**Kick-off: self-cleaning cat litter box**

We make small household appliances for pet brands. Two customers want an indoor litter box that cleans itself after each visit, for homes with several cats whose owners are away all day. Plan for 50,000 a year.

**Use**
- Cats of 1.5 to 10 kg. Each visit is detected and the cat weighed.
- Opening at least 320 mm across; bed at least 300 mm each way.
- 6 litres of clumping litter (5.1 kg), grains up to 5 mm, clumps up to 100 mm.
- A 10 kg cat may stand anywhere on a full bed, or on the entry's edge without tipping an empty box.
- At least 10 litres of waste before emptying.
- A cleaning cycle within 2 minutes, ten a day for five years.

**Limits**
- At most 620 mm wide, 650 mm deep and 850 mm high; at most 14 kg without litter.
- Supply: our stock adapter, 12 V 2 A, with a 5.5 x 2.1 mm barrel plug.

**Hygiene and safety**
- Whatever holds litter comes out for washing without tools, and carries no electrics.
- Between cycles the waste is shut off from the cat's room. Air leaves through a replaceable carbon filter. Our enzyme liquid is sprayed on the waste from a store of at least 150 ml.
- Where the waste opening closes, anything caught must stop the machine without help from software.
- IEC 60335-1 applies. Expect urine, dust and wet cleaning.

**Cost**
Factory cost at most 95 dollars, tooling apart. Tools are ours to pay for, so a piece that serves twice is welcome.

**Means**
We run injection presses, presswork, a paint line, plastic welding and final assembly. Regular suppliers cover die casting, extrusion, turned parts, rubber, sintering, blow moulding, tube bending, springs, circuit boards, motors and packaging.

**Design reasoning**

## Loads before shapes

A full bed weighs 5.1 × 9.81 = 50 N and a large cat 98 N, so the bed carries about 150 N. The cat is detected, so nothing needs to move it. The drive turns only litter, but must hold still under a digging cat.

Ten cycles a day for five years make 18,000. At about a minute each that is 300 running hours, within reach of a plain brushed motor. The cost target favours one.

## Separating clumps in a small footprint

| Layout | At the brief's limits | Result |
|---|---|---|
| Rake drawn through a tray | Comb and drive work over the whole bed, where the cat stands; waste lies beside the bed | Hard to wash without electrics; a long trapping path |
| Drum on a level axis, drawer below | With the same front edge, the bed is 48 mm deep at most | Too shallow for 6 litres |
| Drum on an axis rising 13° to the entry | The same edge stands 94 mm above the deepest point | Chosen |

More tilt deepens the bed, but each degree lifts the sill by about 4 mm.

The drum is 492 mm across. Its weld flange, running clearance and a 3 mm shell bring the housing to 534 mm at the seam and 552 mm at the flared front. The bed is 348 mm wide and about 345 mm long, the entry 360 mm across.

## One turn to sift, one port to drop

Litter runs through 7 × 16 mm slots into a closed pocket. Clumps stay on the other side, behind a 22 mm dam, until the port reaches the chute at 230°. Then they slide down a scoop and a ramp. The port is 130 × 140 mm, for 100 mm clumps. Turning back returns the litter; a swing past home levels it. Turning backward to the same port position empties the bed.

The drum is wider inside than its 400 mm mouth, so one rigid core couldn't leave it. It is moulded in two halves, welded at the widest place. A silicone mat lines the bed. Two rims and a baffle grip its edges, and all pass the mouth, so the mat can be renewed.

## Turning the drum, and holding it

A bush carries the rear. Two 24 mm rollers, 45° each side of the bottom, carry the front.

If litter sticks and is carried to the side, it asks 50 N × 0.212 m = 10.6 N m. Seals and bearings add an estimated 2.8, so 13.4 N m in all.

Driving through the front rollers would save a gear. That needs 13.4 / 0.236 = 57 N at the track, but the rollers press with only about 30 N each. Both would need a friction of nearly 1, so a gear on the rear wall wins.

- **Motor:** 22 mN m × 250 × 0.38 = 2.1 N m at 12 rpm.
- **Gear pair:** 18 to 108 teeth, module 2. 2.1 × 6 × 0.95 = 12 N m at 2 rpm; 15 N m at the current limit.
- **Holding:** a cat at the bed's side gives 98 N × 0.174 m = 17 N m, or 2.8 N m at the pinion. A self-locking worm rated to hold it saves a brake.
- **Teeth:** 17 / 0.108 = 157 N, roughly 35 MPa at the root. Moist glass-filled nylon breaks at about 100 MPa, so it bears a cat at rest; jumps, creep and five years of cycles are to be tested.

## Getting it to the sink

A 492 mm drum can't leave through a 360 mm entry, so the housing parts at its seam. The front hood pulls off with the drum on its rollers; gear and journal part along the same axis. Turned by 135°, gaps in the drum's flange pass the hood's fingers and the drum slides out. No wire enters it. Hood and drum weigh about 5 kg empty.

## Drawer, chute and trapped paws

The bin is 264 × 368 mm and holds 13 litres below its cover's lip. To 30 mm under the rim, where a sensor reports it full, it holds 0.091 m² × 0.123 m = 11.2 litres. A silicone lip on the chute wipes the drum and shuts the bin at home; a pile strip closes the gap above the cover.

At the port's edge the motor could press with 15 / 0.246 = 61 N. A sprung bar therefore stands on each side of the chute. Its switch opens after 1 mm and cuts the driver's input for that direction directly. 3 mm of travel remain, or 58 ms at 52 mm/s.

## Materials and tools at 50,000 a year

| Pieces | Material | Process and what it asks |
|---|---|---|
| Dome, band, bezel, throat, cradle, deck, panels, drive frame | ABS | Injection moulded, about 3 mm walls, draft; some holes drilled |
| Drum halves, sieve, pocket wall, rims, baffle, bin, chute | PP | Injection moulded; resists urine, welds |
| Mat, chute seal | Silicone | Pressed; flexible enough to strip from undercuts |
| Drum gear | PA6-GF30 | Injection moulded, fed at the journal's nose |
| Pinion | Stainless steel | Sintered, with pointed tooth ends |
| Rollers, drawer catch | Acetal | Injection moulded |
| Hood catch | Spring stainless | Stamped and bent |
| Bottle | HDPE | Blow moulded |
| Keys | PC | Injection moulded, painted |

To save tools, one grip panel serves as drawer front and rear panel, and one side panel serves both sides.

Bought: gearmotor, 80 mm fan, filter, pump, load cells, sensors, switches, bush, felt, magnets and screws.

## Wires and tubes

The main board lies under the deck. Leads for motor, encoder, fan and position sensors pass round the chute and climb inside the dome. Spring pins connect the hood's two entry beams and prove that it is home. Four load cells, one per foot, plug into the deck floor. Two silicone tubes join bottle, pump and nozzle.

Motor at its limit, fan, pump and electronics take about 12.4 + 1.6 + 2 + 4 = 20 W of the 24 W.

## Assembly and service

1. Build the drive on its frame and screw it into the dome. Add hatch and cradle, then fix this housing to the deck's posts.
2. Fit chute, boards and pump to the deck floor and close the deck from below. Add bottle, seal and keys.
3. Snap and screw in the panels with their feet.
4. Put the pocket wall in the drum, weld the halves, and fit mat, baffle, rims, seam strips, sieve and gear.
5. Build the hood, insert the drum, then push in hood and drawer.

The filter, the pinion and the motor's screws are reached with the hood off, the motor itself through the rear hatch.

## Check against the brief

| Target | Verdict |
|---|---|
| 50,000 a year | Not shown: moulded, pressed or bought pieces suit it, but press, welding and assembly hours are to be worked out |
| 620 × 650 × 850 mm | Met without the step or a taller bin: about 552 × 589 × 764 |
| 14 kg | Met as drawn: about 12.5 kg; the changes named here may add 1.5 kg at most |
| Opening, bed | Met: 360 mm; 348 × about 345 mm, corners rounded |
| Detect and weigh 1.5 to 10 kg | To be tested; four 50 kg cells and a radar |
| 6 litres of litter | To be tested; levelled, it comes close under the baffle's edge |
| Grains and clumps | To be tested; slots 7 mm, port 130 mm |
| 10 kg cat on the bed | To be tested; the worm holds 2.8 N m against a running rating of 2.1; a jump adds more, so the gearbox bought must be rated to hold it at rest |
| No tipping | To be tested; on the outermost edge 98 N × 0.135 m = 13 N m, against about 15 from the empty box; too little for a jump, so toes on the side panels, just clear of the floor, must reach under that edge |
| 10 litres of waste | Likely missed: 11.2 if it lies level, but a heap is reported sooner, and a peak 1.2 / 0.091 = 13 mm above the mean takes the margin. May owners shake the bin level? If not, it must be taller, which lifts the sill too. |
| 2 minutes | Met: about one; 235 + 275 + 40 = 550° at 2 rpm takes 46 s, half speed through the sieve at most 14 s more |
| Five years | To be tested: 300 motor hours |
| Washing | Met but for the pocket: drum and bin come out without tools or wires |
| Waste shut off, filtered air | To be tested; lip, pile strip and 100 mm square filter |
| 150 ml of enzyme | Met: 200 ml |
| Hardware stop | To be tested: 58 ms |
| Adapter | Met: 20 of 24 W, matching socket |
| IEC 60335-1 | To be tested, also with urine, dust and wet cleaning; the main board has only the deck over it and needs a cover or coating |
| 95 dollars | Not costed; pieces, bought parts and assembly must be priced before release |

Weak spots, open until the changes named are made:
- The sill is about 330 mm above the floor, high for a kitten. The brief includes 1.5 kg, so a loose step must halve the climb; its room within 650 mm is to be worked out.
- Sticking litter asks 13.4 N m, above the 12 N m rating though below the 15 N m limit. The gearmotor must be stronger, or its heat and wear at that load worked out.
- The hood lets go at an estimated 15 N, so its handle must not carry the whole box. Someone will try, so a lock opened by hand must join hood and dome, strong enough for the full box.
- The port has no door, so the bin is open to the drum during a cycle; the brief wants it shut only between cycles, so this may stay.
- Emptying a full bed needs a bin less than half full. The sensor sees only a full one, so the controls must first ask for an empty bin.
- The pocket can be rinsed only through its slots unless the sieve is unscrewed. Catches that open by hand must replace its screws and snap hooks.
- The drawer's catch is likely to take more than 25 N to open; its far flank must be made less steep, then tested.

## Not yet fit to jump on or lift

The model that follows has none of these changes. The toes, the hood's lock, the gearmotor, the sieve's and drawer's catches, the board's cover, the step, the controls' request for an empty bin, the costing and the answer on the bin hold up its release.

design.py (build123d, millimetres) builds the pieces and their assembly, and ends with product, the parts list, where each made piece names the folder of its shop programs. Its other words: bodies: what moves as one, the first standing still; joins: how the copies of a body hold; joints: a tree, each at 0 in the pose drawn; flexible: thin and springy; stops: copies that meet at the end of a range; couples: gears, screws, belts and cables; followers: pushed along until they touch; springs: their two ends; cables: drawn only; order: each copy with the way it comes from, and how far; show: about six seconds of the product at work; bends: pressed aside as the other moves; carries: the load of its use; yearly: how many are made in a year; spec: the ratings, loads, sizes and flows of such a product; drives: what moves each axis; tools: tool points with their payload. Part 1 of 4:

FILE: design.py
"""Self-cleaning cat litter box: a tilted sifting drum in an egg-shaped housing, above a waste drawer."""
from functools import cache
from math import acos, atan, atan2, cos, degrees, hypot, pi, radians, sin, sqrt, tan

from build123d import *


WALL = 3
DRAFT, FINE_DRAFT, SHUT_DRAFT = 1, 0.6, 3  # the last where the halves of a mould shut on each other
SEAM = 0.6
SMALL, LARGE, TINY, STOUT = 2.9, 3.5, 2.2, 5  # thread-forming screws
PILOT = {TINY: 1.7, SMALL: 2.3, LARGE: 2.7, STOUT: 4.3}
CLEAR = {TINY: 2.5, SMALL: 3.2, LARGE: 3.9, STOUT: 5.3, 3: 3.4}
SINK = {SMALL: 5.5, STOUT: 7, 3: 6.7}
BOSS = {TINY: 4.8, SMALL: 6, LARGE: 7.2}

# Base. The entry is at +y.
BASE_R, PANEL_Z, FLOOR_Z, DECK_Z, DECK_TOP = 231, 10, 177, 180, 234
DECK_EDGE, RIM_R, DISH_R, DISH_TOP, DISH_SLOPE = 10, 216, 212, 231, 9
PANEL_SEAM_X = 143
GRIP_W, GRIP_H, GRIP_R, GRIP_Z, GRIP_DEPTH, GRIP_LIP = 103, 41, 10, 89, 24, 6
FOOT_L, FOOT_W, FOOT_R, FOOT_ANGLE, PAD = 48, 36, 205, 52, 1.5
KEY_D, KEY_HOLE, KEY_Z, KEY_MIDDLE, KEY_PITCH, KEY_COUNT = 17, 18, 204, 54, 6, 5
INLET_X, INLET_Z, INLET_W = -64, 200, 10
POST_PLACES = [(147, -14), (157, 130)]  # where they meet the housing: angle from its top, and s
POST_D, POST_CUP, POST_DRAFT, POST_SEAT = 23, 15, 7, 12
WELL_W, WELL_L, WELL_R, WELL_Y, WELL_T = 248, 320, 80, -25, 1.6  # the rib under the dish, round the chute
COLLAR, COLLAR_R, COLLAR_T, SADDLE_W = [(38, 100), (111, 32), (106, -138), (46, -182)], 8, 2.4, 70  # half of the opening under the housing's belly
WELL_NOTCHES = [(-1, 42, 24), (-1, -52, 16), (-1, -116, 26), (1, 42, 24)]  # side, y and width of the cable ways
TOWERS = [(side * x, y) for x, y in ((108, 184), (207, 0), (108, -184), (28, -205)) for side in (1, -1)]
TOWER_D, TOWER_Z = 14, 208
HOOK_W, HOOK_T, BARB, HOOK_PLAY, PANEL_HOOK_ROOT = 12, 2, 0.8, 0.15, 13.3
SHELF_Z, SHELF_EDGE, HOOK_OUT, HOOK_APART = 161, 197, 207, 70
SHELF_T, SHELF_Y, DRIVER_D = 2.5, 130, 9
SHELF_SCREW, CORNER_SCREW, REAR_SCREW = (218, 35), (148, 158), (205, 82)  # in pairs, through a panel at +x into the floor
LEDGE_X, LEDGE_Y, GUIDE_X = 112, 171, 137
CELL_L, CELL_W, CELL_T, CELL_BUTTON, CELL_HOLE, CELL_LEAD, CELL_LEAD_D = 40, 28, 3, 2.5, 15.5, (0, 9), 10
BIN_W, BIN_L, BIN_R, BIN_Z, BIN_TOP, BIN_WALL, BIN_RIM = 264, 368, 25, 12.8, 169, 3, 4  # 13 litres
BIN_BOSSES = [(x, z) for x in (-95, 95) for z in (45, 135)]
DRAWER_DROP, DRAWER_TRAVEL = 0.7, 420
CHUTE_W, CHUTE_L, CHUTE_R, CHUTE_Y, CHUTE_TOP, CHUTE_WALL = 194, 154, 8, -53, 213, 2.5
SEAL_T, SEAL_SKIRT, SEAL_GRIP, SEAL_TOUCH, SEAL_H, SEAL_FLARE = 2, 7, 0.2, 0.5, 60, (38, 3)  # the flare at its sides and at its ends
OPENING_W, OPENING_L, OPENING_Y, PILE_W, PILE_H = 200, 220, -23, 6, 6  # in the bin's cover, and the pile strip round it
CHUTE_BOSSES = [(x, CHUTE_Y + y) for x in (-106, 106) for y in (-58, 58)]
BAR_X, BAR_L, BAR_H, BAR_T, BAR_PEG, BAR_Z, BAR_TRAVEL = 86, 134, 27, 2.5, 42, 198, 4
PEG_D, PEG_HOLE, PEG_GUIDE, PUSHER_D, SPRING_D, SPRING_WIRE, SPRING_FREE = 6, 6.8, 12, 4, 9, 0.5, 12
SWITCH_X, SWITCH_L, SWITCH_T, SWITCH_HOLES, PLUNGER_OUT = 105, 12, 6.5, 12, 5  # sealed plunger switch; x is its front
CATCH_W, CATCH_T, CATCH_REACH, CATCH_NOSE, CATCH_HOLES, CATCH_BITE = 16, 1.6, 26, 11, 9, 2
RIDGE_AT, DRAWER_MAGNET_AT = (35, 160), (-35, 160)  # on the bin's cover
REED_ASIDE = 8  # right over the magnet's pole a reed stays open
BOTTLE_AT, BOTTLE_D, BOTTLE_H, BOTTLE_NECK, BOTTLE_WALL, BOTTLE_SEAT = (170, -70), 50, 138, 26, 1.2, 11  # 200 ml
FILLER_D, FILLER_SPOUT, FILLER_WALL, FILLER_Z, FILLER_ASIDE, DIP_ASIDE = 22, 8, 2, (170, 227.5), 4, -8
NECK_BEAD, NECK_HOOK_L, TUBE_D = 1.3, 16, 5  # the tube is silicone, 3 x 5
NOZZLE_AT, NOZZLE_D, ORIFICE, SPIGOT_L = (0, 72), 8, 0.6, 11
MAGNET_D, MAGNET_T = 10, 3
CLIP_W, CLIP_H, CLIP_PLACES = 20, 11, [(-76, -152, 70), (-40, 58, 90)]  # cable clips on the floor: x, y and angle
SENSOR_HOLES, EAR_T, BEAM_Z, BEAM_D, STAND = 20, 1.4, 7, 6, 4
LEVEL_AT, LEVEL_W, LEVEL_L, LEVEL_DIP, SOCKET_W, SOCKET_L = (0, 44), 13, 16, 35, 12, 8  # the bin's level sensor and the cells' sockets
BOARD_T = 1.6
MAIN_W, MAIN_L, MAIN_AT = 64, 150, (-163, -30, 188)
MAIN_HOLES = [(x, y) for x in (-27.5, 27.5) for y in (-70.5, 70.5)] + [(0, 0)]
MAIN_PLUGS = {
    "motor": (26, -58), "fan": (26, -47), "hall": (26, -36), "encoder": (26, -25), "right pinch": (26, -16), "left pinch": (26, 14), "pump": (26, 23),
    "level": (26, 33), "hood": (26, 45), "supply": (-26, -58), "cell 1": (-26, 23), "cell 2": (-26, 34), "cell 3": (-26, 45), "cell 4": (-26, 56),
    "keys": (-11, 69), "radar": (5, 69), "reed": (16, 69),
}
KEY_PLUG, HALL_PLUG, SOUNDER_AT = (0, -9), (0, -10), (13, -31)
KEY_BOARD_R, KEY_BOARD_SPAN, KEY_HOLE_R, KEY_SWITCH_R, KEY_AXIS, KEY_TRAVEL = (186, 220), 38, 200, 215, 4, 0.5
TACT_BACK, TACT_FRONT, TACT_TIP, KEY_GRIP = 4.2, 2.6, 8.35, 4.2  # a PTS645VL83 switch, from its contact pins; the key grips so much of its stem

# Housing. s runs along the drum's axis from the dome's seam toward the entry, v up from the axis.
TILT, SEAM_CENTRE = 13, (0, -18, 465)
SHELL_R, DOME_DEPTH, FLARE, CAP_R = 267, 312, 3, 136  # the dome is an ellipsoid, with a spherical cap round its pole
FACE_S, FACE_TILT, FACE_DROP = 178, 8, -2
CREST_R, CREST_H, BEZEL_R = 232, 24, 282
STEP_COUNT, STEP_R, STEP_H, STEP_DROP = 6, 185, 10, -6
STEP_PITCH, STEP_SHIFT, STEP_ROUND = 6, 2, 3.8
ENTRY_R, ENTRY_V, ENTRY_L, ENTRY_T, SKIRT, SKIRT_R = 180, -5, 6, 2.5, 16, 269.4
THROAT_R, THROAT_S, THROAT_T = 196, 154.5, 2.3  # where the throat ends in the drum's mouth
THROAT_PLAY = 1.4  # behind the bezel's edge, for the scatter of two large mouldings
FLANGE_R, FLANGE_T, THROAT_SCREW_R, THROAT_SCREW_ANGLES, THROAT_TOWER_D = 210, 2.5, 218, (55, 150), 12.6
SILL_RIBS, SILL_PITCH, SILL_RIB_T = 5, 12, 1.4  # behind the bezel, under the throat's sill; the pitch is an angle
SILL_RIB_BACK, SILL_RIB_R, SILL_AHEAD = 4, (194, 212), 3.5  # they end so far behind FACE, and widen from there to the crest
LIP, LIP_R, GROOVE = 8, 261.2, 1.5
BEZEL_SCREW_PITCH, BEZEL_SCREW_BACK = 33, 8
CUT_X, CUT_S, CUT_R, APRON_S, NOTCH_X, NOTCH_S = 160, 165, 16, -32, 103, (-176, 0)  # the opening over the cradle and the chute
LAP_X, LAP_W, CRADLE_RIB_X, APRON_RIB_X, APRON_RIB_L = 132, 48, 95, (116, 132), 116
DOME_LEADS, HOOD_LEAD = (36, -203), (-46, 20)  # where the leads enter the dome (x, v) and the cradle (x, s)
LEAF_W, LEAF_T, LEAF_R, LEAF_TAIL, LEAF_REACH, LEAF_NOSE, LEAF_TIP, LEAF_HOLES = 36, 0.8, 3.2, 11, 28, 6, 11, 22  # the hood's catch
LEAF_BITE, LEAF_LEAD, RIDGE_V, RIDGE_W = 2.8, 20, -266, 44
APRON_SUNK = 0.15  # screw heads under the skin
HANDLE_W, HANDLE_S, POCKET_S, HANDLE_R, HANDLE_T, POCKET_V = 106, (60, 108), 22, 8, 3.5, 250
HATCH_W, HATCH_H, HATCH_R, HATCH_V, EAR_D, EAR_V = 184, 113, 15, -117.5, 19, -54
EAR_SEAT, TAB_X, TAB_L = -301.5, 62, 20
VENT_V, VENT_ARMS, VENT_R, VENT_PITCH = 78, 23, 12.3, 3.8
VENT_HOLES = [(2.2, -1), (2.5, 2.5), (2.7, 7.5), (2.9, 14.5), (3.1, 22), (3.3, 28.5), (3.5, 34.5), (3.7, 40.5)]  # diameter and angle, from the inside out; seen from behind, the arms sweep clockwise
VENT_DIMPLES = [(43, 46.5), (46.5, 52)]  # radius and angle
DIMPLE_D, DIMPLE_DEPTH = 3, 1.1

DRUM_R, BALL_R, BALL_S, CORNER_S, DRUM_BACK, HUB_PAD_R, DRUM_CORNER, DRUM_WALL = 246, 245.3, -32, -202, -214, 70, 20, 3
JOINT_S, BEAD_R, BEAD_S, TONGUE_R, TONGUE_H = 3, 252, (0, 7.5), 248, 2  # the weld of the drum's halves
STRIP_S, STRIP_H, STRIP_EDGE, STRIP_Z = (0, 30), 3.5, 0.9, -96  # the broad strips over the seam, and the height of their feet
TRACK_R, TRACK_S, DRUM_FRONT, FRONT_CORNER, MOUTH_R = 236, 118, 156, 8, 200
RELEASE, RELEASE_W = 135, 32  # turned so far, the drum's bead passes the carriers' fingers
PORT_W, PORT_L, PORT_R, PORT_S, PORT_ANGLE = 130, 140, 24, -92, 49
DUMP, OVERRUN = 230, 5  # it rocks between DUMP and its overrun; to empty the litter it turns back to the same place
GUIDES = [(5, 203, -120, -18), (5, 212, -80, -3), (35, 243, -18, 16.5)]  # the pocket wall's scoop, rear and middle, and its ramp: angle, distance from the axis at s, s, and lean
RIM_TOP, CREST_Z, RIM_LIP, RIM_BOTTOM, RIM_SCREW_Z = -94, -119, 9, -146, -118  # heights from the seam's centre
BED_X, BED_Y, BED_BACK, BED_SIDE_R, BED_CORNER_R = 174, -15, -158, 565, 42  # the opening of the rims: its half width, where it is widest, and its back
LEDGE_PLAN = [(0, -203), (135, -199), (173, -188), (199, -158), (233, -55), (221, 52), (203, 136), (171, 230)]  # the ledge's facets at RIM_TOP: back, corner, side, middle and front
RIM_T, RIM_WALL = 3, 2.4
MAT_T, MAT_TOP, MAT_FRONT, MAT_SQUEEZE, MAT_R, FIT = 2.5, CREST_Z - RIM_T, 138, 0.3, 44, 0.05
BAFFLE_S, BAFFLE_V, BAFFLE_X = 130, -192, 140
SIEVE_SPIN, SIEVE_OFFSET, SIEVE_LEAN, SIEVE_T, SIEVE_EDGE, SIEVE_SKEW = 45, 146, 18, 2.5, -25, 22
SIEVE_WAVE = [(-260, 4), (-175, -2), (-90, 5), (-5, -2.5), (80, 4.5), (180, -7)]  # the sieve's waved edge, along it and across
FENCE_Y, FENCE_L, FENCE_H = 153, 108, 12  # along the sieve's front edge, so that no clump rolls out of the mouth
SWELL_X, SWELL_SKEW, SWELL_H, SWELL_R = 15, 4, 5, 40  # the pocket wall's rounded edge beside the sieve
DAM_X, DAM_H, DAM_R, DAM_SLOPE, COVE_R = 67, 22, 10, 62, 40  # the dam holds the clumps until the port is over the chute
SIEVE_LEDGE = 8  # the pocket wall reaches so far under the sieve
SLOT_L, SLOT_W, SLOT_PITCH = 16, 7, (11, 20)
SIEVE_HOOKS, SIEVE_HOOK_X, SIEVE_HOOK_L, LUG_T, LUG_PILOT = (-130, -20, 90), -12, 12, 5.4, 10.5
SIEVE_RIBS, SIEVE_RIB_H, WALL_RIBS, WALL_RIB_END = (-120, -40, 40), 12, (-160, -100, -40, 20), 130
MODULE, GEAR_TEETH, PINION_TEETH, GEAR_S, GEAR_W, BACKLASH, SPOKES = 2, 108, 18, -226, 8, 0.5, 5
GEAR_HUB_R, JOURNAL_D, JOURNAL_L, NOSE_L, NOSE_D, HALL_R = 44, 30, 26, 24, 6, (90, 68)
DOG_R, DOG_D, DOG_SOCKET = (62, 54, 54, 54, 54), 8, 4  # one dog stands further out, so that the gear fits only one way
FRAME_S, FRAME_R, FRAME_BOLT_R = -231, 156, 146
BUSH_D, BUSH_L, BUSH_FLANGE, BUSH_FLANGE_T = 34, 20, 42, 2
MOTOR_HOLES, MOTOR_SHAFT, MOTOR_FLAT = [(x, y) for x in (-13, 13) for y in (-10, 26)], 8, 7
SHAFT_PLAY, CAN_D, CAN_L, CAN_AT = 0.06, 31, 57, (0, 36, -16)
GEARBOX_BEVEL = 6  # on the gearbox's lower rear edge, which comes nearest to the hatch
FILTER, FILTER_T, FAN, FAN_T, FAN_HOLES = 100, 12, 80, 15, 71.5
HALL_W, HALL_L, HALL_HOLES = 34, 46, [(0, -18), (0, 18)]
ROLLER_ANGLE, ROLLER_D, ROLLER_W, ROLLER_S, ROLLER_PIN, CARRIER_SCREWS = 135, 24, 17, 128, 5, (29, 109)
TONGUE_W, FINGER_W, FINGER_R, FINGER_GAP = 204, 24, 260.8, 1.2  # loaded, the finger lies on the band's lip
FINGER_PLAY, BOW_R, BOW_DEPTH = 1, 17, 5  # the drum settles back until its bead slides on the fingers' bowed faces
CONTACT_X, CONTACT_V, CONTACT_S, PLUG_L, PLUG_DEPTH = 42, -258, 160, 40, 7
ENTRY_BEAMS, FELT_T, FELT_W, FELT_SQUEEZE = [(202, 0, 180), (177, -105, 191)], 3, 5, FINGER_PLAY + 0.5  # x, v and s of the sensors
HOOD_TRAVEL = 300

PINION_V = -MODULE * (GEAR_TEETH + PINION_TEETH) / 2
FRAME_BACK = FRAME_S - WALL
FILTER_S = FRAME_S - 1 - FILTER_T
FAN_S = FILTER_S - WALL
BAR_WALL_X = CHUTE_W / 2 - (BAR_Z - DECK_Z) * tan(radians(DRAFT))
SPRING_L = round(BAR_WALL_X - BAR_X - BAR_T - 0.08, 2)
LINING = DRUM_WALL + FIT  # insets from the drum's skin: what lies on its wall, and the backs of rims and baffle on the mat
PINCH = LINING + MAT_T - MAT_SQUEEZE
FLANGE_S = DRUM_FRONT + FELT_T
PEG_END = BAR_WALL_X + PEG_GUIDE + 0.08

TOP, BOTTOM = (Align.CENTER, Align.CENTER, Align.MAX), (Align.CENTER, Align.CENTER, Align.MIN)
FLIP = Rot(180, 0, 0)

# Frames. LEVEL: at the seam's centre; TILTED: y along the axis; GLOBE: z along the axis, as seen from the front.
LEVEL = Pos(SEAM_CENTRE)
TILTED = LEVEL * Rot(TILT, 0, 0)
ALONG_Y = Plane((0, 0, 0), x_dir=(-1, 0, 0), z_dir=(0, 1, 0)).location
GLOBE = TILTED * ALONG_Y
LYING = Rot(TILT, 0, 0) * ALONG_Y
FACE = Pos(0, 0, FACE_S) * Rot(-FACE_TILT, 0, 0)
SCREEN = Rot(0, 0, SIEVE_SPIN) * Pos(0, SIEVE_OFFSET, 0) * Rot(90 - SIEVE_LEAN, 0, 0) * Pos(SIEVE_EDGE, 0, 0) * Rot(0, 0, -SIEVE_SKEW)
ROWS, SWELL = Rot(0, 0, SIEVE_SKEW), Pos(SWELL_X, 0) * Rot(0, 0, SWELL_SKEW)  # in SCREEN; the slots and the dam lie along the drum's axis
FACETS = [Pos(0, 0, DAM_H)] + [SCREEN.inverse() * Rot(0, 0, -angle) * Pos(0, r, s) * Rot(90 + lean, 0, 0) for angle, r, s, lean in GUIDES]


def slope(angle):
    return tan(radians(angle))


def shell_radius(s):
    return SHELL_R + s * slope(FLARE) if s >= 0 else SHELL_R * sqrt(1 - (s / DOME_DEPTH) ** 2)


def dome_s(r, inset=0):
    wide, deep = SHELL_R - inset, DOME_DEPTH - inset
    if r >= CAP_R:
        return -deep * sqrt(1 - (r / wide) ** 2)
    centre = -dome_s(CAP_R, inset) * (wide / deep) ** 2
    return dome_s(CAP_R, inset) + centre - sqrt(centre ** 2 + CAP_R ** 2 - r ** 2)


def drum_radius(s):
    """The drum's skin: a ball, two cones that meet at the weld, and the rollers' track."""
    ball_end = BALL_S - 5
    if s <= ball_end:
        return sqrt(BALL_R ** 2 - (s - BALL_S) ** 2)
    if s >= TRACK_S:
        return TRACK_R - (s - ROLLER_S) * slope(FINE_DRAFT)
    end = ball_end if s < JOINT_S else TRACK_S
    return DRUM_R + (drum_radius(end) - DRUM_R) * (s - JOINT_S) / (end - JOINT_S)


def back_wall(r):
    """The s of the drum's back wall."""
    return DRUM_BACK + (CORNER_S - DRUM_BACK) * (r - HUB_PAD_R) / (drum_radius(CORNER_S) - HUB_PAD_R)


def on_back(angle, r):
    """A place on the drum's back wall, z outward."""
    lean = degrees(atan(back_wall(r + 0.5) - back_wall(r - 0.5)))
    return Rot(0, 0, -angle) * Pos(0, r, back_wall(r)) * Rot(lean + 180, 0, 0)


def on_front(angle, r):
    """A place on the drum's front wall, z outward."""
    return Rot(0, 0, -angle) * Pos(0, r, DRUM_FRONT)


def rim_angle(r, s):
    """The angle at which the drum's circle (r, s) has the height of the rims' screws."""
    return degrees(acos((RIM_SCREW_Z - s * sin(radians(TILT))) / cos(radians(TILT)) / r))


def on_wall(radius, angle, s):
    """A place on a wall of revolution, z outward; the angle runs clockwise from the top, seen from the front."""
    lean = degrees(atan(radius(s + 0.5) - radius(s - 0.5)))
    return Rot(0, 0, -angle) * Pos(0, radius(s), s) * Rot(-90 - lean, 0, 0)


def on_ring(angle, r, z):
    """A place round the base, y outward; the angle runs from the front toward the keys."""
    return Rot(0, 0, angle) * Pos(0, r, z)


def bin_front(z):
    return BIN_L / 2 - (BIN_TOP - z) * slope(DRAFT)


def pair(place, apart):
    return [place * Pos(side * apart / 2, 0, 0) for side in (-1, 1)]


def under_shelf(at, line):
    """The seats of a pair of screws under a panel's shelf, which has its drawn height at x = line."""
    return [Pos(at[0], side * at[1], SHELF_Z + 0.1 - (at[0] - line) * slope(FINE_DRAFT)) * FLIP for side in (-1, 1)]


def lifted(places, by):
    return [place * Pos(0, 0, by) for place in places]


def moved(frame, places):
    return [frame * place for place in places]


# Places in the base
FEET = [on_ring(angle, FOOT_R, PANEL_Z) * Rot(0, 0, 90) for angle in (-FOOT_ANGLE, FOOT_ANGLE - 180, 180 - FOOT_ANGLE, FOOT_ANGLE)]
CELL_SCREWS = [place * Pos(0, 0, WALL) for foot in FEET for place in pair(foot, 2 * CELL_HOLE)]
FOOT_SCREWS = [foot * Pos(0, 0, PAD - PANEL_Z) * FLIP for foot in FEET]
PANEL_HOOKS = [Pos(HOOK_OUT, side * HOOK_APART, 0) * Rot(0, 0, side * 90) for side in (-1, 1)]
HOOKS = [Location((0, 0, FLOOR_Z), (0, 0, angle)) * place for angle in (0, 180, 270) for place in PANEL_HOOKS]
SIDE_SEATS, REAR_SEATS = under_shelf(SHELF_SCREW, HOOK_OUT) + under_shelf(CORNER_SCREW, CORNER_SCREW[0]), under_shelf(REAR_SCREW, HOOK_OUT)
PANEL_SCREWS = [Rot(0, 0, angle) * seat for angle, seats in ((0, SIDE_SEATS), (180, SIDE_SEATS), (270, REAR_SEATS)) for seat in seats]
CELL_SOCKETS = [foot * Pos(*CELL_LEAD, DECK_Z + STAND - PANEL_Z) for foot in FEET]
KEY_ANGLES = [KEY_MIDDLE + KEY_PITCH * (k - KEY_COUNT // 2) for k in range(KEY_COUNT)]
KEYS = [on_ring(angle, BASE_R, KEY_Z) * Rot(-90, 0, 0) for angle in KEY_ANGLES]
KEY_SWITCHES = [on_ring(angle, KEY_SWITCH_R, KEY_Z) * Rot(-90, 0, 0) for angle in KEY_ANGLES]
KEY_BOARD = on_ring(KEY_MIDDLE, KEY_HOLE_R, KEY_Z - KEY_AXIS - BOARD_T)
KEY_HOLES = [(KEY_HOLE_R * sin(radians(a)), KEY_HOLE_R * (cos(radians(a)) - 1)) for a in (-12, 12)]
KEY_BOSSES = [KEY_BOARD * Pos(hole) for hole in KEY_HOLES]
MAIN_BOSSES = [Pos(MAIN_AT) * Pos(hole) for hole in MAIN_HOLES]
LEVEL_SENSOR = Pos(*LEVEL_AT, DECK_Z + STAND)
FILLER, DIP_TUBE = Pos(BOTTLE_AT) * Pos(FILLER_ASIDE, 0), Pos(BOTTLE_AT) * Pos(DIP_ASIDE, 0)
RADAR, REED, PUMP = Pos(0, 205, DECK_Z + STAND), Pos(*DRAWER_MAGNET_AT, DECK_Z + STAND) * Pos(-REED_ASIDE, 0), Pos(172, 50, DECK_Z + STAND) * Rot(0, 0, 180)
INLET = Pos(INLET_X, -211, INLET_Z - 5.5)
PUMP_HOLES = 34
UNIT_BOSSES = [place for unit in (LEVEL_SENSOR, RADAR, REED, INLET, *CELL_SOCKETS) for place in pair(unit, SENSOR_HOLES)] + pair(PUMP, PUMP_HOLES)
DRAWER_CATCH = Pos(RIDGE_AT[0], RIDGE_AT[1] + 1.1 + CATCH_BITE + CATCH_REACH, DECK_Z + STAND) * Rot(0, 0, 180)
POST_TOPS = [GLOBE * on_wall(shell_radius, side * angle, s) for angle, s in POST_PLACES for side in (-1, 1)]
POSTS = [top.position - (0, 0, POST_SEAT) for top in POST_TOPS]
POST_SEATS = [Pos(post) * Rot(TILT, 0, 0) * FLIP for post in POSTS]
TOWER_SEATS = [Pos(x, y, TOWER_Z) * FLIP for x, y in TOWERS]
CHUTE_SCREWS = [Pos(x, y, FLOOR_Z) * FLIP for x, y in CHUTE_BOSSES]
BAR_SIDES = [Pos(0, CHUTE_Y, BAR_Z) * Rot(0, 0, angle) for angle in (0, 180)]
OUTWARD = Rot(90, 0, 0) * Rot(0, 90, 0)  # z along +x, y up
PEGS = [side * Pos(0, y, 0) * OUTWARD for side in BAR_SIDES for y in (-BAR_PEG, BAR_PEG)]
SWITCH_BOSSES = [side * Pos(SWITCH_X + SWITCH_L - 3, y * SWITCH_HOLES / 2, -SWITCH_T / 2) for side in BAR_SIDES for y in (-1, 1)]
BOTTLE_HOOKS = [Location((*BOTTLE_AT, FLOOR_Z), (0, 0, angle)) * Pos(-BOTTLE_NECK / 2 - NECK_BEAD - 0.1, 0) for angle in (90, 270)]
CLIPS = [Location((x, y, DECK_Z), (0, 0, angle)) for x, y, angle in CLIP_PLACES]
BIN_SCREWS = [Pos(x, bin_front(z) - BIN_WALL - 0.05, z - DRAWER_DROP) * Rot(90, 0, 0) for x, z in BIN_BOSSES]

# Places in the globe's frame
BEZEL_SCREWS = [on_wall(shell_radius, a, FACE_S - BEZEL_SCREW_BACK - shell_radius(FACE_S) * cos(radians(a)) * slope(FACE_TILT)) for a in range(-4 * BEZEL_SCREW_PITCH, 5 * BEZEL_SCREW_PITCH, BEZEL_SCREW_PITCH)]
BAND_SCREWS = [on_wall(shell_radius, side * ROLLER_ANGLE, s) for side in (1, -1) for s in CARRIER_SCREWS]
APRON_SCREWS = [on_wall(shell_radius, side * angle, APRON_S - 11) * Pos(0, 0, -APRON_SUNK) for side in (1, -1) for angle in (146.5, 153)]
FRAME_BOSSES = [Rot(0, 0, angle) * Pos(FRAME_BOLT_R, 0, FRAME_BACK) for angle in (-45, 0, 45, 135, 180, 225)]
GEAR_DOGS = [Rot(0, 0, 360 / SPOKES * k) * Pos(r, 0, GEAR_S + WALL) * FLIP for k, r in enumerate(DOG_R)]
DRUM_MAGNETS = [Rot(0, 0, -angle) * Pos(r, 0, GEAR_S) for r, angle in zip(HALL_R, (0, DUMP))]
HATCH_HOOKS = [Pos(x, HATCH_V - HATCH_H / 2 + 0.4, dome_s(hypot(TAB_X - 10, HATCH_V - HATCH_H / 2))) * Rot(0, 0, -90) * FLIP for x in (-TAB_X, TAB_X)]
KEEPER = Pos(BUSH_FLANGE / 2 + 2.5, 0, FRAME_S)  # this screw's head lies over the bush's flange
MOTOR = Pos(0, PINION_V, FRAME_BACK)
MOTOR_SCREWS = [MOTOR * Pos(x, y, WALL) for x, y in MOTOR_HOLES]
FAN_SCREWS = [Pos(x * FAN_HOLES / 2, VENT_V + y * FAN_HOLES / 2, FILTER_S) for x in (-1, 1) for y in (-1, 1)]
HALL_BOARD = Pos(sum(HALL_R) / 2, 0, FRAME_BACK - STAND) * FLIP
HALL_BOSSES = [HALL_BOARD * Pos(hole) for hole in HALL_HOLES]
ENTRY_SENSORS = [Pos(side * x, v, s) * Rot(0, 0, -90 * side) * FLIP for side in (-1, 1) for x, v, s in ENTRY_BEAMS]
PLUG = Pos(CONTACT_X, CONTACT_V, CONTACT_S + PLUG_L) * FLIP
BEZEL_BOSSES = [place for unit in (*ENTRY_SENSORS, PLUG) for place in pair(unit, SENSOR_HOLES)]
THROAT_SEATS = [Rot(0, 0, side * angle) * Pos(0, THROAT_SCREW_R, FACE_S + 4 - THROAT_SCREW_R * cos(radians(angle)) * slope(FACE_TILT)) * FLIP for angle in THROAT_SCREW_ANGLES for side in (-1, 1)]
PORT = Rot(0, 0, -PORT_ANGLE) * Pos(0, 0, PORT_S) * Rot(-90, 0, 0)
RIM_SCREWS = [on_back(side * rim_angle(120, back_wall(120)), 120) for side in (-1, 1)]
RIM_SCREWS += [on_wall(drum_radius, side * rim_angle(drum_radius(s), s), s) for s in (-140, -25, 100) for side in (-1, 1)]
BAFFLE_SCREWS = [on_front(side * 151, 223) for side in (-1, 1)]
WALL_SCREWS = [on_back(-76, 108), on_back(-2, 96), on_wall(drum_radius, 19, -70), on_wall(drum_radius, 42, 35), on_wall(drum_radius, 58, 110), on_front(-18, 216)]
SIEVE_SCREWS = [on_wall(drum_radius, -102, -90), on_wall(drum_radius, -87, 60)]
REAR_HALF_SCREWS, FRONT_HALF_SCREWS = ([place for place in WALL_SCREWS + RIM_SCREWS + BAFFLE_SCREWS + SIEVE_SCREWS if way * place.position.Z > 0] for way in (-1, 1))

# Places in the tilted frame
CARRIERS = [Rot(0, side * ROLLER_ANGLE, 0) for side in (1, -1)]
ROLLER = Pos(0, ROLLER_S, TRACK_R + ROLLER_D / 2 + 0.02) * Rot(-90, 0, 0)
HANDLE_BOSSES = pair(Pos(0, sum(HANDLE_S) / 2, POCKET_V) * FLIP, HANDLE_W - 20)
HOOD_CATCH = Pos(0, CUT_S + WALL + 0.1 + LEAF_BITE + LEAF_T * slope(22.5) / 2 - LEAF_REACH, RIDGE_V - LEAF_BITE + LEAF_NOSE)
HOOD_SOCKET = Pos(-CONTACT_X, CONTACT_S - 12, CONTACT_V - 2)


# Shapes that many pieces share

def block(width, length, z0, z1, at=(0, 0), corner=0, draft=DRAFT):
    """A block that starts on its rectangle at z0 and narrows toward z1."""
    height = abs(z1 - z0)
    more = max(-height * slope(draft), 0)
    wide_end, way = (z0, z1 - z0) if draft >= 0 else (z1, z0 - z1)
    with BuildPart() as body:
        with BuildSketch():
            if corner:
                RectangleRounded(width + 2 * more, length + 2 * more, corner + more)
            else:
                Rectangle(width + 2 * more, length + 2 * more)
        extrude(amount=height, taper=abs(draft))
    return Location((*at, wide_end), (0 if way > 0 else 180, 0, 0)) * body.part


def cone(d, z0, z1, draft=DRAFT):
    """A round body that is d across at z0 and narrows toward z1; a negative draft widens it."""
    return turned([(0, z0), (d / 2, z0), (d / 2 - abs(z1 - z0) * slope(draft), z1), (0, z1)])


def turned(profile):
    """A body of revolution about z, from its (r, z) corners."""
    with BuildPart() as body:
        with BuildSketch(Plane.XZ):
            with BuildLine():
                Polyline(*profile, close=True)
            make_face()
        revolve(axis=Axis.Z)
    return body.part


def prism(plane, corners, start, end):
    """An outline on a plane, drawn straight from start to end along the plane's normal."""
    with BuildPart() as body:
        with BuildSketch(plane.offset(start)):
            with BuildLine():
                Polyline(*corners, close=True)
            make_face()
        extrude(amount=end - start, dir=plane.z_dir)
    return body.part


def below(z):
    return block(900, 900, z - 900, z, draft=0)


def boss(size, length):
    """A screw boss whose face is at z = 0 and whose root lies below."""
    return cone(BOSS[size], 0, -length, -FINE_DRAFT)


def pilot(size, depth):
    return cone(PILOT[size], 0, -depth, FINE_DRAFT)


def bore(d, depth):
    return cone(d, 0.5, -depth, 0)


def sink(size, depth):
    """A countersunk clearance hole, 90 degrees."""
    top, hole = SINK[size] / 2, CLEAR[size] / 2
    return turned([(0, 1), (top, 1), (top, 0), (hole, hole - top), (hole, -depth), (0, -depth)])


def hook(length, root=HOOK_W):
    """A snap hook that hangs from z = 0; its barb points to +x and catches at z = -length."""
    lean, tip = length * slope(FINE_DRAFT), -length - 4
    with BuildPart() as body:
        add(prism(Plane.XZ, [(-lean, 0), (0, -length), (BARB, -length), (BARB, -length - 0.6), (-0.8, tip), (-HOOK_T, tip), (-HOOK_T - lean - 0.1, 0)], -HOOK_W, HOOK_W))
        add(block(20, root, 0, tip, draft=SHUT_DRAFT), mode=Mode.INTERSECT)
    return body.part


def hook_window(length, root=HOOK_W):
    """The opening over a hook's barb, through which the mould forms it; its sides are the hook's."""
    lean, flare = length * slope(FINE_DRAFT), (length + WALL) * slope(SHUT_DRAFT)
    profile = prism(Plane.XZ, [(-lean - WALL * slope(FINE_DRAFT), WALL), (0, -length), (2, -length), (2 + flare, WALL)], -HOOK_W, HOOK_W)
    return profile & block(20, root + 2 * WALL * slope(SHUT_DRAFT), WALL, -length, draft=SHUT_DRAFT)


def hook_slot(z0, z1):
    """The slot that a hook passes; the barb catches on its +x edge."""
    width = HOOK_T + BARB + 0.4
    return block(width, HOOK_W + 0.4, z0, z1, (HOOK_PLAY - width / 2, 0), draft=0)


@cache
def globe(inset):
    """The solid of dome and band, its skin moved in by inset."""
    r = SHELL_R - inset
    half = acos(CAP_R / r) / 2
    with BuildPart() as body:
        with BuildSketch(Plane.XZ):
            with BuildLine():
                ThreePointArc(*[(x, dome_s(x, inset)) for x in (0, CAP_R / 2, CAP_R)])
                Bezier((CAP_R, dome_s(CAP_R, inset)), (r, (inset - DOME_DEPTH) * tan(half)), (r, 0), weights=[1, cos(half), 1])  # an elliptic arc
                Polyline((r, 0), (shell_radius(260) - inset, 260), (0, 260), (0, dome_s(0, inset)))
            make_face()
        revolve(axis=Axis.Z)
    return body.part


@cache
def skin(outer, inner):
    return globe(outer) - globe(inner)


@cache
def drum_body(inset):
    """The drum's solid, its skin moved in by inset."""
    skin_at = lambda *stations: [(drum_radius(s), s) for s in stations]
    with BuildPart() as body:
        with BuildSketch(Plane.XZ) as profile:
            with BuildLine():
                Polyline((-50, DRUM_FRONT), (-50, DRUM_BACK), (HUB_PAD_R, DRUM_BACK), *skin_at(CORNER_S))
                ThreePointArc(skin_at(CORNER_S, CORNER_S / 2, BALL_S - 5))
                Polyline(*skin_at(BALL_S - 5, JOINT_S, TRACK_S, DRUM_FRONT), (-50, DRUM_FRONT))
            make_face()
            for s, radius in ((CORNER_S, DRUM_CORNER), (DRUM_FRONT, FRONT_CORNER)):
                fillet([v for v in profile.vertices() if v.X > 0 and abs(v.Y - s) < 0.01], radius)
            if inset:
                offset(amount=-inset, kind=Kind.INTERSECTION)
            Rectangle(400, 900, align=(Align.MIN, Align.CENTER), mode=Mode.INTERSECT)
        revolve(axis=Axis.Z)
    return body.part


def teeth(count, first):
    """The outline of an involute spur gear, 20 degrees, with a tooth at the angle first."""
    pitch = MODULE * count / 2
    base, tip, root = pitch * cos(radians(20)), pitch + MODULE, pitch - 1.25 * MODULE
    involute = lambda r: sqrt((r / base) ** 2 - 1) - acos(base / r)
    half = lambda r: (pi * MODULE - BACKLASH) / 4 / pitch + involute(pitch) - involute(max(r, base))
    flank = [max(root, base), (max(root, base) + tip) / 2, tip]
    with BuildSketch() as outline:
        with BuildLine():
            for k in range(count):
                at = lambda r, side, k=k: (r * cos(radians(first) + 2 * pi * k / count + side * half(r)), r * sin(radians(first) + 2 * pi * k / count + side * half(r)))
                for side in (-1, 1):
                    ThreePointArc(*[at(r, side) for r in flank])
                    if root < base:
                        Line(at(root, side), at(base, side))
                Line(at(tip, -1), at(tip, 1))
                Line(at(root, 1), at(root, -1, k + 1))
        make_face()
    return outline.sketch


def tooth_lead(count, first):
    """The wedges that point the ends of a gear's teeth, so that they find their mesh; first is the angle of a tooth."""
    pitch = MODULE * count / 2
    with BuildPart() as wedge:
        for r in (pitch - 1.25 * MODULE + 0.1, pitch + MODULE + 0.2):
            half = pi * r / count - 0.25
            with BuildSketch(Plane.YZ.offset(r)):
                Polygon((-half, 0), (half, 0), (0, half), align=None)
        loft(ruled=True)
    return [Rot(0, 0, first + 360 / count * (k + 0.5)) * wedge.part for k in range(count)]


# Base

def dish_z(r):
    return DISH_TOP - (DISH_R - r) * slope(DISH_SLOPE)


@cache
def deck_body(inset):
    r, top = BASE_R - inset, DECK_TOP - inset
    with BuildPart() as body:
        with BuildSketch(Plane.XZ) as profile:
            with BuildLine():
                Polyline((0, DECK_Z), (r, DECK_Z), (r - (top - DECK_Z) * slope(DRAFT), top), (RIM_R + inset / 3, top), (DISH_R + inset / 3, DISH_TOP - inset), (100, dish_z(100) - inset), (0, dish_z(100) - inset), close=True)
            make_face()
            fillet(profile.vertices().group_by(Axis.Y)[-1].sort_by(Axis.X)[-1], DECK_EDGE - inset)
        revolve(axis=Axis.Z)
    return body.part


def well_rib():
    """The rib that stands on the floor round the chute."""
    return block(WELL_W + 2 * WELL_T, WELL_L + 2 * WELL_T, DECK_Z, DECK_TOP, (0, WELL_Y), WELL_R + WELL_T, -FINE_DRAFT) - block(WELL_W, WELL_L, DECK_Z, DECK_TOP, (0, WELL_Y), WELL_R, FINE_DRAFT)


def collar(grow, draft):
    """The opening under the housing's belly, its skin moved out by grow."""
    low = dish_z(100) - WALL
    with BuildPart() as body:
        with BuildSketch(Plane.XY.offset(low)) as plan:
            Polygon(*COLLAR[::-1], *[(-x, y) for x, y in COLLAR], align=None)
            fillet(plan.vertices(), COLLAR_R)
            if grow:
                offset(amount=grow)
        extrude(amount=DECK_TOP + 10 - low, taper=draft)
    return body.part


def post_room(post, less, lift):
    """The hollow of a post, up to its seat."""
    return Pos(post) * (cone(POST_D - 2 * less - 10 * slope(POST_DRAFT), 5, -25, -POST_DRAFT) & Rot(TILT, 0, 0) * below(lift))


def post_web(post, less):
    """The fairing that runs from a rear post in to the collar, its skin moved in by less."""
    half = lambda z: POST_D / 2 - less - 0.2 - (z - post.Z) * slope(POST_DRAFT)
    low, high = dish_z(100) - 1 - less, post.Z + POST_SEAT
    web = prism(Plane.YZ, [(post.Y + side * half(z), z) for side, z in ((-1, low), (1, low), (1, high), (-1, high))], *sorted((post.X, 0)))
    return web - block(2 * (COLLAR[1][0] + 1 + less), 200, low, high, draft=-DRAFT) - GLOBE * globe(-SEAM - 0.2 - less)


def post_cup(post, grow):
    """The cup in which the cradle's boss stands, its skin moved out by grow."""
    return Pos(post) * (cone(POST_CUP + 2 * grow, -5, 25, -FINE_DRAFT) - Rot(TILT, 0, 0) * below(-grow))


def filler(grow):
    """The funnel through which the bottle is filled, beside the dome and below the deck's rim; its bore moved out by grow."""
    return FILLER * turned([(0, FILLER_Z[0]), (FILLER_SPOUT / 2 + grow, FILLER_Z[0]), (FILLER_D / 2 + grow, FILLER_Z[1]), (0, FILLER_Z[1])])


def inlet_notch():
    return block(INLET_W + 0.6, 14, DECK_Z - 1, INLET_Z + 6, (INLET_X, -222), draft=FINE_DRAFT)


def make_deck(drilled=True):
    with BuildPart() as deck:
        add(deck_body(0))
        for post, top in zip(POSTS, POST_TOPS):
            foot = dish_z(hypot(post.X, post.Y)) - post.Z
            flank = lambda z: POST_D / 2 - z * slope(POST_DRAFT)
            add(Pos(post) * turned([(0, foot - 3), (flank(foot) + 4, foot - 3), (flank(foot + 3), foot + 3), (flank(24), 24), (0, 24)]) - top * below(0.2))
        add([post_web(post, 0) for post in POSTS[:2]])
        add(collar(COLLAR_T + 0.5, DRAFT) - GLOBE * globe(-SEAM))  # it shuts the gap between dish and housing
        add((collar(COLLAR_T + 0.5, DRAFT) & block(SADDLE_W, 20, DECK_TOP - 20, DECK_TOP + 10, (0, COLLAR[-1][1]))) - GLOBE * globe(-0.02))  # the dome's belly lies on this saddle
        add(FILLER * cone(FILLER_D + 2 * FILLER_WALL + 0.2, FILLER_Z[1], FILLER_Z[1] - 8, -3))
        add(deck_body(WALL), mode=Mode.SUBTRACT)
        add(filler(FILLER_WALL))
        add([collar(0, -DRAFT), filler(0), FILLER * cone(FILLER_D + 3.6, FILLER_Z[1], DECK_TOP, -DRAFT)], mode=Mode.SUBTRACT)
        add([post_web(post, 2.8) - post_cup(post, WALL) for post in POSTS[:2]], mode=Mode.SUBTRACT)
        ways = [block(16, width, DECK_Z - 1, DECK_Z + 20, (side * (WELL_W / 2 - 2), y), draft=2) for side, y, width in WELL_NOTCHES]
        add((well_rib() - ways) & (deck_body(1) + [post_web(post, 1.4) for post in POSTS[:2]]))
        for post, seat in zip(POSTS, POST_SEATS):
            add([post_room(post, 2.8, -WALL), post_cup(post, 0)], mode=Mode.SUBTRACT)
            add(Pos((seat * Pos(0, 0, WALL / 2)).position) * cone(4.6, -5, 5, 0), mode=Mode.SUBTRACT)
        for seat in TOWER_SEATS:
            add(seat * boss(LARGE, 30) & deck_body(1))
            add(seat * pilot(LARGE, 18.5), mode=Mode.SUBTRACT)
        add(inlet_notch(), mode=Mode.SUBTRACT)
        if drilled:
            with Locations(*KEYS):
                add(bore(KEY_HOLE, 6), mode=Mode.SUBTRACT)
    return deck.part


def tower(less):
    """A screw tower of the floor, its skin moved in by less."""
    return cone(TOWER_D - 2 * less, TOWER_Z - less * 1.2, FLOOR_Z, -DRAFT)


def gate_reliefs():
    """The recesses in the floor's edge over the side panels' gate scars."""
    return [block(8, 14, FLOOR_Z, FLOOR_Z + 0.8, (side * BASE_R, 0), draft=10) for side in (-1, 1)]

def make_deck_floor():
    hang = FLOOR_Z - SHELF_Z
    with BuildPart() as floor:
        add(cone(2 * BASE_R - 3, FLOOR_Z, DECK_Z, 0))
        r = BASE_R - WALL - 1.8  # a stiffening rim; the towers locate the floor
        add(turned([(r - 2.2, DECK_Z), (r, DECK_Z), (r - 0.15, DECK_Z + 5), (r - 0.7, DECK_Z + 6), (r - 2, DECK_Z + 6)]))
        with Locations(*TOWERS):
            add(tower(0))
            add(tower(2.5), mode=Mode.SUBTRACT)
        with Locations(*TOWER_SEATS):
            add(cone(CLEAR[LARGE], 4, -1, 0), mode=Mode.SUBTRACT)
        for seat in PANEL_SCREWS:  # the panels' shelves are drawn up against these
            top = 2 * (SHELF_Z + 0.1) + SHELF_T - seat.position.Z + 0.04
            with Locations(Pos(seat.position.X, seat.position.Y, top) * FLIP):
                add(boss(LARGE, FLOOR_Z - top))
                add(pilot(LARGE, FLOOR_Z - top), mode=Mode.SUBTRACT)
        for place in KEY_BOSSES + MAIN_BOSSES + UNIT_BOSSES + pair(DRAWER_CATCH, CATCH_HOLES):
            height = place.position.Z - DECK_Z
            add(place * boss(SMALL, height))
            add(place * pilot(SMALL, height + (WALL if height <= STAND + 0.1 else 0.5)), mode=Mode.SUBTRACT)
        add(block(INLET_W - 0.8, 2.4, DECK_Z, INLET.position.Z - 0.2, (INLET_X, -218.6), draft=FINE_DRAFT))
        with Locations(*HOOKS):
            add(hook(hang, PANEL_HOOK_ROOT))
            add([hook_window(hang, PANEL_HOOK_ROOT), block(6, PANEL_HOOK_ROOT + 8, WALL, WALL + 7, (1.5, 0), draft=-DRAFT)], mode=Mode.SUBTRACT)  # the rim breaks over each window
        with Locations((*BOTTLE_AT, FLOOR_Z)):
            add(cone(BOTTLE_NECK + 5, 0, -BOTTLE_SEAT) - cone(BOTTLE_NECK + 0.5, 0, -BOTTLE_SEAT, -FINE_DRAFT) - block(HOOK_W + 4, 40, 0, -BOTTLE_SEAT, draft=-DRAFT))
        with Locations(*BOTTLE_HOOKS):
            add(hook(NECK_HOOK_L))
            add(hook_window(NECK_HOOK_L), mode=Mode.SUBTRACT)
        with BuildSketch(Plane.XY.offset(FLOOR_Z)):
            with Locations((0, CHUTE_Y)):
                RectangleRounded(CHUTE_W, CHUTE_L, CHUTE_R)
            with Locations(DRAWER_CATCH * Pos(0, CATCH_REACH + 0.5, -DRAWER_CATCH.position.Z)):
                RectangleRounded(CATCH_W + 2, 2 * CATCH_NOSE, 2)
            with Locations(NOZZLE_AT):
                Circle(NOZZLE_D / 2)
            with Locations(Pos(MAIN_AT[:2]) * Pos(SOUNDER_AT)), GridLocations(4, 0, 5, 1):
                SlotOverall(16, 2.4, rotation=90)
            with Locations(DIP_TUBE):  # the gap round the tube lets air into the bottle
                Circle(TUBE_D / 2 + 0.4)
            with Locations(FILLER):
                Circle(FILLER_SPOUT / 2 + FILLER_WALL + 1.6)
            with Locations(LEVEL_AT):
                Rectangle(LEVEL_W + 0.6, LEVEL_L + 0.6)
            with Locations(*lifted(CELL_SOCKETS, -DECK_Z - STAND)):
                Rectangle(SOCKET_W + 0.6, SOCKET_L + 0.6)
        extrude(amount=WALL, mode=Mode.SUBTRACT)
        with Locations(*CHUTE_SCREWS):
            add(sink(SMALL, WALL), mode=Mode.SUBTRACT)
        add(gate_reliefs(), mode=Mode.SUBTRACT)
    return floor.part


@cache
def ring(inset):
    return cone(2 * (BASE_R - inset), PANEL_Z, FLOOR_Z, 0)


def shelf(z, edge=SHELF_EDGE, span=(-SHELF_Y, SHELF_Y), line=HOOK_OUT):
    """A ledge that runs in from a panel's wall at +x; at x = line its underside is at z."""
    more = lambda x: (x - line) * slope(FINE_DRAFT)
    corners = [(edge, z - more(edge)), (BASE_R, z - more(BASE_R)), (BASE_R, z + SHELF_T + more(BASE_R)), (edge, z + SHELF_T + more(edge))]
    return prism(Plane.XZ, corners, *span) & ring(2)


def panel_holes(seats):
    """Place, diameter and depth of the holes for a panel's screws, and of those below them that pass the driver."""
    return [(seat, CLEAR[LARGE], 4) for seat in seats] + [(Pos(seat.position.X, seat.position.Y, PANEL_Z) * FLIP, DRIVER_D, 6) for seat in seats]


def panel_slots(top):
    return [place * hook_slot(SHELF_Z - 1, top) for place in PANEL_HOOKS]


def make_side_panel(drilled=True):
    with BuildPart() as panel:
        add(ring(0))
        add(ring(WALL), mode=Mode.SUBTRACT)
        split(bisect_by=Plane.YZ.offset(PANEL_SEAM_X + SEAM / 2))
        ledge = prism(Plane.XZ, [(LEDGE_X, PANEL_Z), (BASE_R, PANEL_Z), (BASE_R, PANEL_Z + 3.8), (LEDGE_X, PANEL_Z + 2.6)], -BASE_R, BASE_R)
        plan = prism(Plane.XY, [(LEDGE_X, 3 - LEDGE_Y), (BASE_R, -LEDGE_Y - 2), (BASE_R, LEDGE_Y + 2), (LEDGE_X, LEDGE_Y - 3)], 0, 20)
        add(ledge & plan & ring(2))
        add(shelf(SHELF_Z + 0.1))
        corner = shelf(SHELF_Z + 0.1, CORNER_SCREW[0] - 4.5, (CORNER_SCREW[1] - 10, BASE_R), CORNER_SCREW[0])
        corner &= Pos(CORNER_SCREW[0], 7.5 - CORNER_SCREW[1]) * Rot(0, 0, DRAFT) * block(200, 200, 0, DECK_Z, (0, -100), draft=0)
        add([corner, mirror(corner, Plane.XZ, mode=Mode.PRIVATE)])
        for y, x in ((42, 203), (100, 178), (166, GUIDE_X)):  # ribs; the outer ones guide the bin
            for side in (-1, 1):
                rib = Pos(0, side * y, 0) * Rot(0, 90, 0) * block(FLOOR_Z - PANEL_Z - 2.5, 1.6, x, x + 35, (-(FLOOR_Z + PANEL_Z) / 2, 0), draft=-FINE_DRAFT)
                add(rib & ring(2))
        add(panel_slots(SHELF_Z + 4), mode=Mode.SUBTRACT)
        if drilled:
            with Locations(*CELL_SCREWS[:4]):
                add(sink(3, WALL + 1), mode=Mode.SUBTRACT)
            with Locations(*[foot * Pos(*CELL_LEAD, 4) for foot in FEET[:2]]):
                add(bore(CELL_LEAD_D, 5), mode=Mode.SUBTRACT)  # it passes the cell's plug
            add([place * bore(d, depth) for place, d, depth in panel_holes(SIDE_SEATS)], mode=Mode.SUBTRACT)
    return panel.part


def grip(grow):
    """The finger pocket of a panel at +x."""
    with BuildPart() as body:
        add(Rot(0, 90, 0) * block(GRIP_H + 2 * grow, GRIP_W + 2 * grow, BASE_R + 1, BASE_R - GRIP_DEPTH - grow, (-GRIP_Z, 0), GRIP_R + grow, 2))
        fillet(body.faces().sort_by(Axis.X)[0].edges(), 3 + grow)
    return body.part


def over_lip(inset):
    """What lies behind the grip's lip and above its edge."""
    edge = GRIP_Z + GRIP_H / 2 - GRIP_LIP
    return prism(Plane.XZ, [(BASE_R - 40, edge - 1.4), (BASE_R, edge), (BASE_R, edge + 20), (BASE_R - 40, edge + 20)], -70, 70) & ring(inset)


def make_grip_panel(drilled=True):
    with BuildPart() as panel:
        add(ring(0))
        add(ring(WALL), mode=Mode.SUBTRACT)
        add(block(BASE_R, 2 * PANEL_SEAM_X - SEAM, 0, DECK_Z, (BASE_R / 2 + 1, 0), draft=0), mode=Mode.INTERSECT)
        add((grip(2.5) & ring(2)) - over_lip(6.5))
        add(grip(0) - over_lip(4), mode=Mode.SUBTRACT)
        add([shelf(SHELF_Z + 0.1), shelf(PANEL_Z + 2)])
        for y, z in BIN_BOSSES:  # they carry the bin in front, and stop it behind
            place = Pos(bin_front(z) + 0.06, y, z) * Rot(0, -90, 0)
            add(place * boss(LARGE, 35) & ring(2))
            add(place * pilot(LARGE, sqrt((BASE_R - WALL) ** 2 - y ** 2) - bin_front(z)), mode=Mode.SUBTRACT)
        add(panel_slots(SHELF_Z + 4), mode=Mode.SUBTRACT)
        if drilled:
            add([place * bore(d, depth) for place, d, depth in panel_holes(REAR_SEATS)], mode=Mode.SUBTRACT)
    return panel.part


def make_foot():
    top, floor = -1, -CELL_T - CELL_BUTTON  # 1 mm under the panel: the cell's overload stop
    with BuildPart() as foot:
        add(block(FOOT_L, FOOT_W, top, PAD - PANEL_Z, corner=1.5, draft=2))
        add(block(FOOT_L - 5, FOOT_W - 5, top, floor, corner=1, draft=2), mode=Mode.SUBTRACT)
        add(Pos(0, 0, PAD - PANEL_Z) * FLIP * sink(3, 4), mode=Mode.SUBTRACT)
    return foot.part


def make_foot_pad():
    with BuildPart() as pad:
        with BuildSketch():
            RectangleRounded(FOOT_L - 2, FOOT_W - 2, 2)
        extrude(amount=PAD)
    return pad.part


def bin_body(inset):
    with BuildPart() as body:
        add(block(BIN_W - 2 * inset, BIN_L - 2 * inset, BIN_TOP, BIN_Z + inset, corner=BIN_R - inset))
        fillet(body.edges().group_by(Axis.Z)[0], 6 - inset)
    return body.part


def make_bin(drilled=True):
    with BuildPart() as tub:
        add(bin_body(0))
        add(block(BIN_W + 2 * BIN_RIM, BIN_L + 2 * BIN_RIM, BIN_TOP, BIN_TOP - BIN_WALL, corner=BIN_R + BIN_RIM))
        add(bin_body(BIN_WALL), mode=Mode.SUBTRACT)
        if drilled:
            with Locations(*BIN_SCREWS):
                add(bore(CLEAR[LARGE], 4), mode=Mode.SUBTRACT)
    return tub.part


def make_bin_cover():
    with BuildPart() as cover:
        with BuildSketch():
            RectangleRounded(BIN_W + 2 * BIN_RIM, BIN_L + 2 * BIN_RIM, BIN_R + BIN_RIM)
            with Locations((0, OPENING_Y)):
                RectangleRounded(OPENING_W, OPENING_L, 12, mode=Mode.SUBTRACT)
        extrude(amount=BIN_WALL)
        inside = 2 * BIN_WALL + 0.6
        add(block(BIN_W - inside, BIN_L - inside, 0, -8, corner=BIN_R - inside / 2, draft=2) - block(BIN_W - inside - 4, BIN_L - inside - 4, 0, -8, corner=BIN_R - inside / 2 - 2, draft=-1))
        add(block(CATCH_W + 4, 2.1, BIN_WALL, DRAWER_CATCH.position.Z - CATCH_NOSE + CATCH_BITE - BIN_TOP, RIDGE_AT))
        with Locations((*DRAWER_MAGNET_AT, BIN_WALL)):
            add(cone(MAGNET_D + 4, 0, MAGNET_T))
            add(cone(MAGNET_D + 0.2, 0, MAGNET_T, 0), mode=Mode.SUBTRACT)
    return cover.part


def chute_tube(grow, top=CHUTE_TOP):
    return block(CHUTE_W + 2 * grow, CHUTE_L + 2 * grow, DECK_Z, top, (0, CHUTE_Y), CHUTE_R + grow)


def chute_holes():
    """Place, diameter and depth of the holes for pegs and pushers."""
    pegs = [(place, PEG_HOLE, PEG_GUIDE + 2) for place in lifted(PEGS, PEG_END)]
    return pegs + [(side * Pos(BAR_WALL_X + CHUTE_WALL, 0, 0) * OUTWARD, PUSHER_D + 1.5, 4.5) for side in BAR_SIDES]


def peg_guides(less):
    """The towers in which the bars' pegs slide, their skin moved in by less."""
    top = BAR_Z + PEG_HOLE / 2 + CHUTE_WALL
    x = BAR_WALL_X + PEG_GUIDE / 2
    return [block(PEG_GUIDE - 0.2 - 2 * less, 13 - 2 * less, top - less, DECK_Z, (side * x, CHUTE_Y + y), draft=-DRAFT) for side in (-1, 1) for y in (-BAR_PEG, BAR_PEG)]


def make_chute(drilled=True):  # its rim lies under the dome's skin, so that the port closes on no hard edge but the bars
    with BuildPart() as chute:
        add(chute_tube(CHUTE_WALL))
        with BuildSketch(Plane.XY.offset(DECK_Z)), Locations((0, CHUTE_Y)):
            RectangleRounded(2 * (SWITCH_X + SWITCH_L + 1), CHUTE_L - 26, 8)
        extrude(amount=CHUTE_WALL)
        add(peg_guides(0))
        add([chute_tube(0, CHUTE_TOP + 1), *peg_guides(CHUTE_WALL)], mode=Mode.SUBTRACT)
        for x, y in CHUTE_BOSSES:
            add(Pos(x, y, DECK_Z + 8) * boss(SMALL, 8))
            add(Pos(x, y, DECK_Z) * FLIP * pilot(SMALL, 8), mode=Mode.SUBTRACT)
        with Locations(*SWITCH_BOSSES):
            height = BAR_Z - SWITCH_T / 2 - DECK_Z
            add(boss(TINY, height))
            add(pilot(TINY, height - 2), mode=Mode.SUBTRACT)
        for place, d, depth in chute_holes() if drilled else []:
            add(place * bore(d, depth), mode=Mode.SUBTRACT)
    return chute.part


def seal_funnel(grow):
    """The room inside the chute seal's lip, its skin moved out by grow."""
    with BuildPart() as body:
        for height, corner in ((0, 10), (SEAL_H, 45)):
            across, along = (height * slope(flare) + grow / cos(radians(flare)) for flare in SEAL_FLARE)
            with BuildSketch(Plane.XY.offset(CHUTE_TOP + height)), Locations((0, CHUTE_Y)):
                RectangleRounded(2 * (BAR_X + across), CHUTE_L - 2 + 2 * along, corner + grow)
        loft(ruled=True)
    return body.part


def make_chute_seal():
    """Its lip wipes the drum's belly all round and shuts the bin; its flange roofs the bars' springs."""
    grow = CHUTE_WALL + SEAL_T - (CHUTE_TOP - DECK_Z) * slope(DRAFT)
    with BuildPart() as seal:
        add(block(CHUTE_W + 2 * grow, CHUTE_L + 2 * grow, CHUTE_TOP - SEAL_SKIRT, CHUTE_TOP + SEAL_T, (0, CHUTE_Y), CHUTE_R + grow))
        add(chute_tube(CHUTE_WALL - SEAL_GRIP), mode=Mode.SUBTRACT)
        add(seal_funnel(SEAL_T))
        add([seal_funnel(0), GLOBE * drum_body(SEAL_TOUCH)], mode=Mode.SUBTRACT)
    return seal.part


def make_pinch_bar():
    peg = PEG_END - BAR_X
    with BuildPart() as bar:
        with BuildSketch(), Locations((0, CHUTE_TOP - 1.5 - BAR_H / 2 - BAR_Z)):
            RectangleRounded(BAR_L, BAR_H, 4)
        extrude(amount=BAR_T)
        with Locations((-BAR_PEG, 0, peg), (BAR_PEG, 0, peg)):
            add(cone(PEG_D, 0, BAR_T - peg, -FINE_DRAFT))
            add(pilot(SMALL, 10), mode=Mode.SUBTRACT)
        add(cone(PUSHER_D, BAR_T, SWITCH_X - PLUNGER_OUT - BAR_X, FINE_DRAFT))
        with Locations((-BAR_PEG / 2, 0), (BAR_PEG / 2, 0)):  # they meet the chute's wall, so that the switch isn't the stop; upright, they hold no grain
            add(block(1.6, 3, BAR_T, BAR_WALL_X - BAR_X - BAR_TRAVEL - 0.04))
    return bar.part


def make_pinch_spring():
    with BuildPart() as spring:
        with BuildSketch():
            Circle(SPRING_D / 2)
            Circle(SPRING_D / 2 - SPRING_WIRE, mode=Mode.SUBTRACT)
        extrude(amount=SPRING_L)
    return spring.part


def catch_line(lift):
    """The (y, z) corners of the catch's underside, raised by lift."""
    shift = lift * slope(22.5)
    return [(-5, lift), (CATCH_REACH - CATCH_NOSE + shift, lift), (CATCH_REACH, -CATCH_NOSE + lift * sqrt(2)), (CATCH_REACH + 4, 4 - CATCH_NOSE + lift * sqrt(2))]


def make_catch():
    with BuildPart() as catch:
        add(prism(Plane.YZ, catch_line(0) + catch_line(CATCH_T)[::-1], -CATCH_W / 2, CATCH_W / 2))
        with Locations(*pair(Pos(0, 0, CATCH_T), CATCH_HOLES)):
            Hole(CLEAR[SMALL] / 2)
    return catch.part
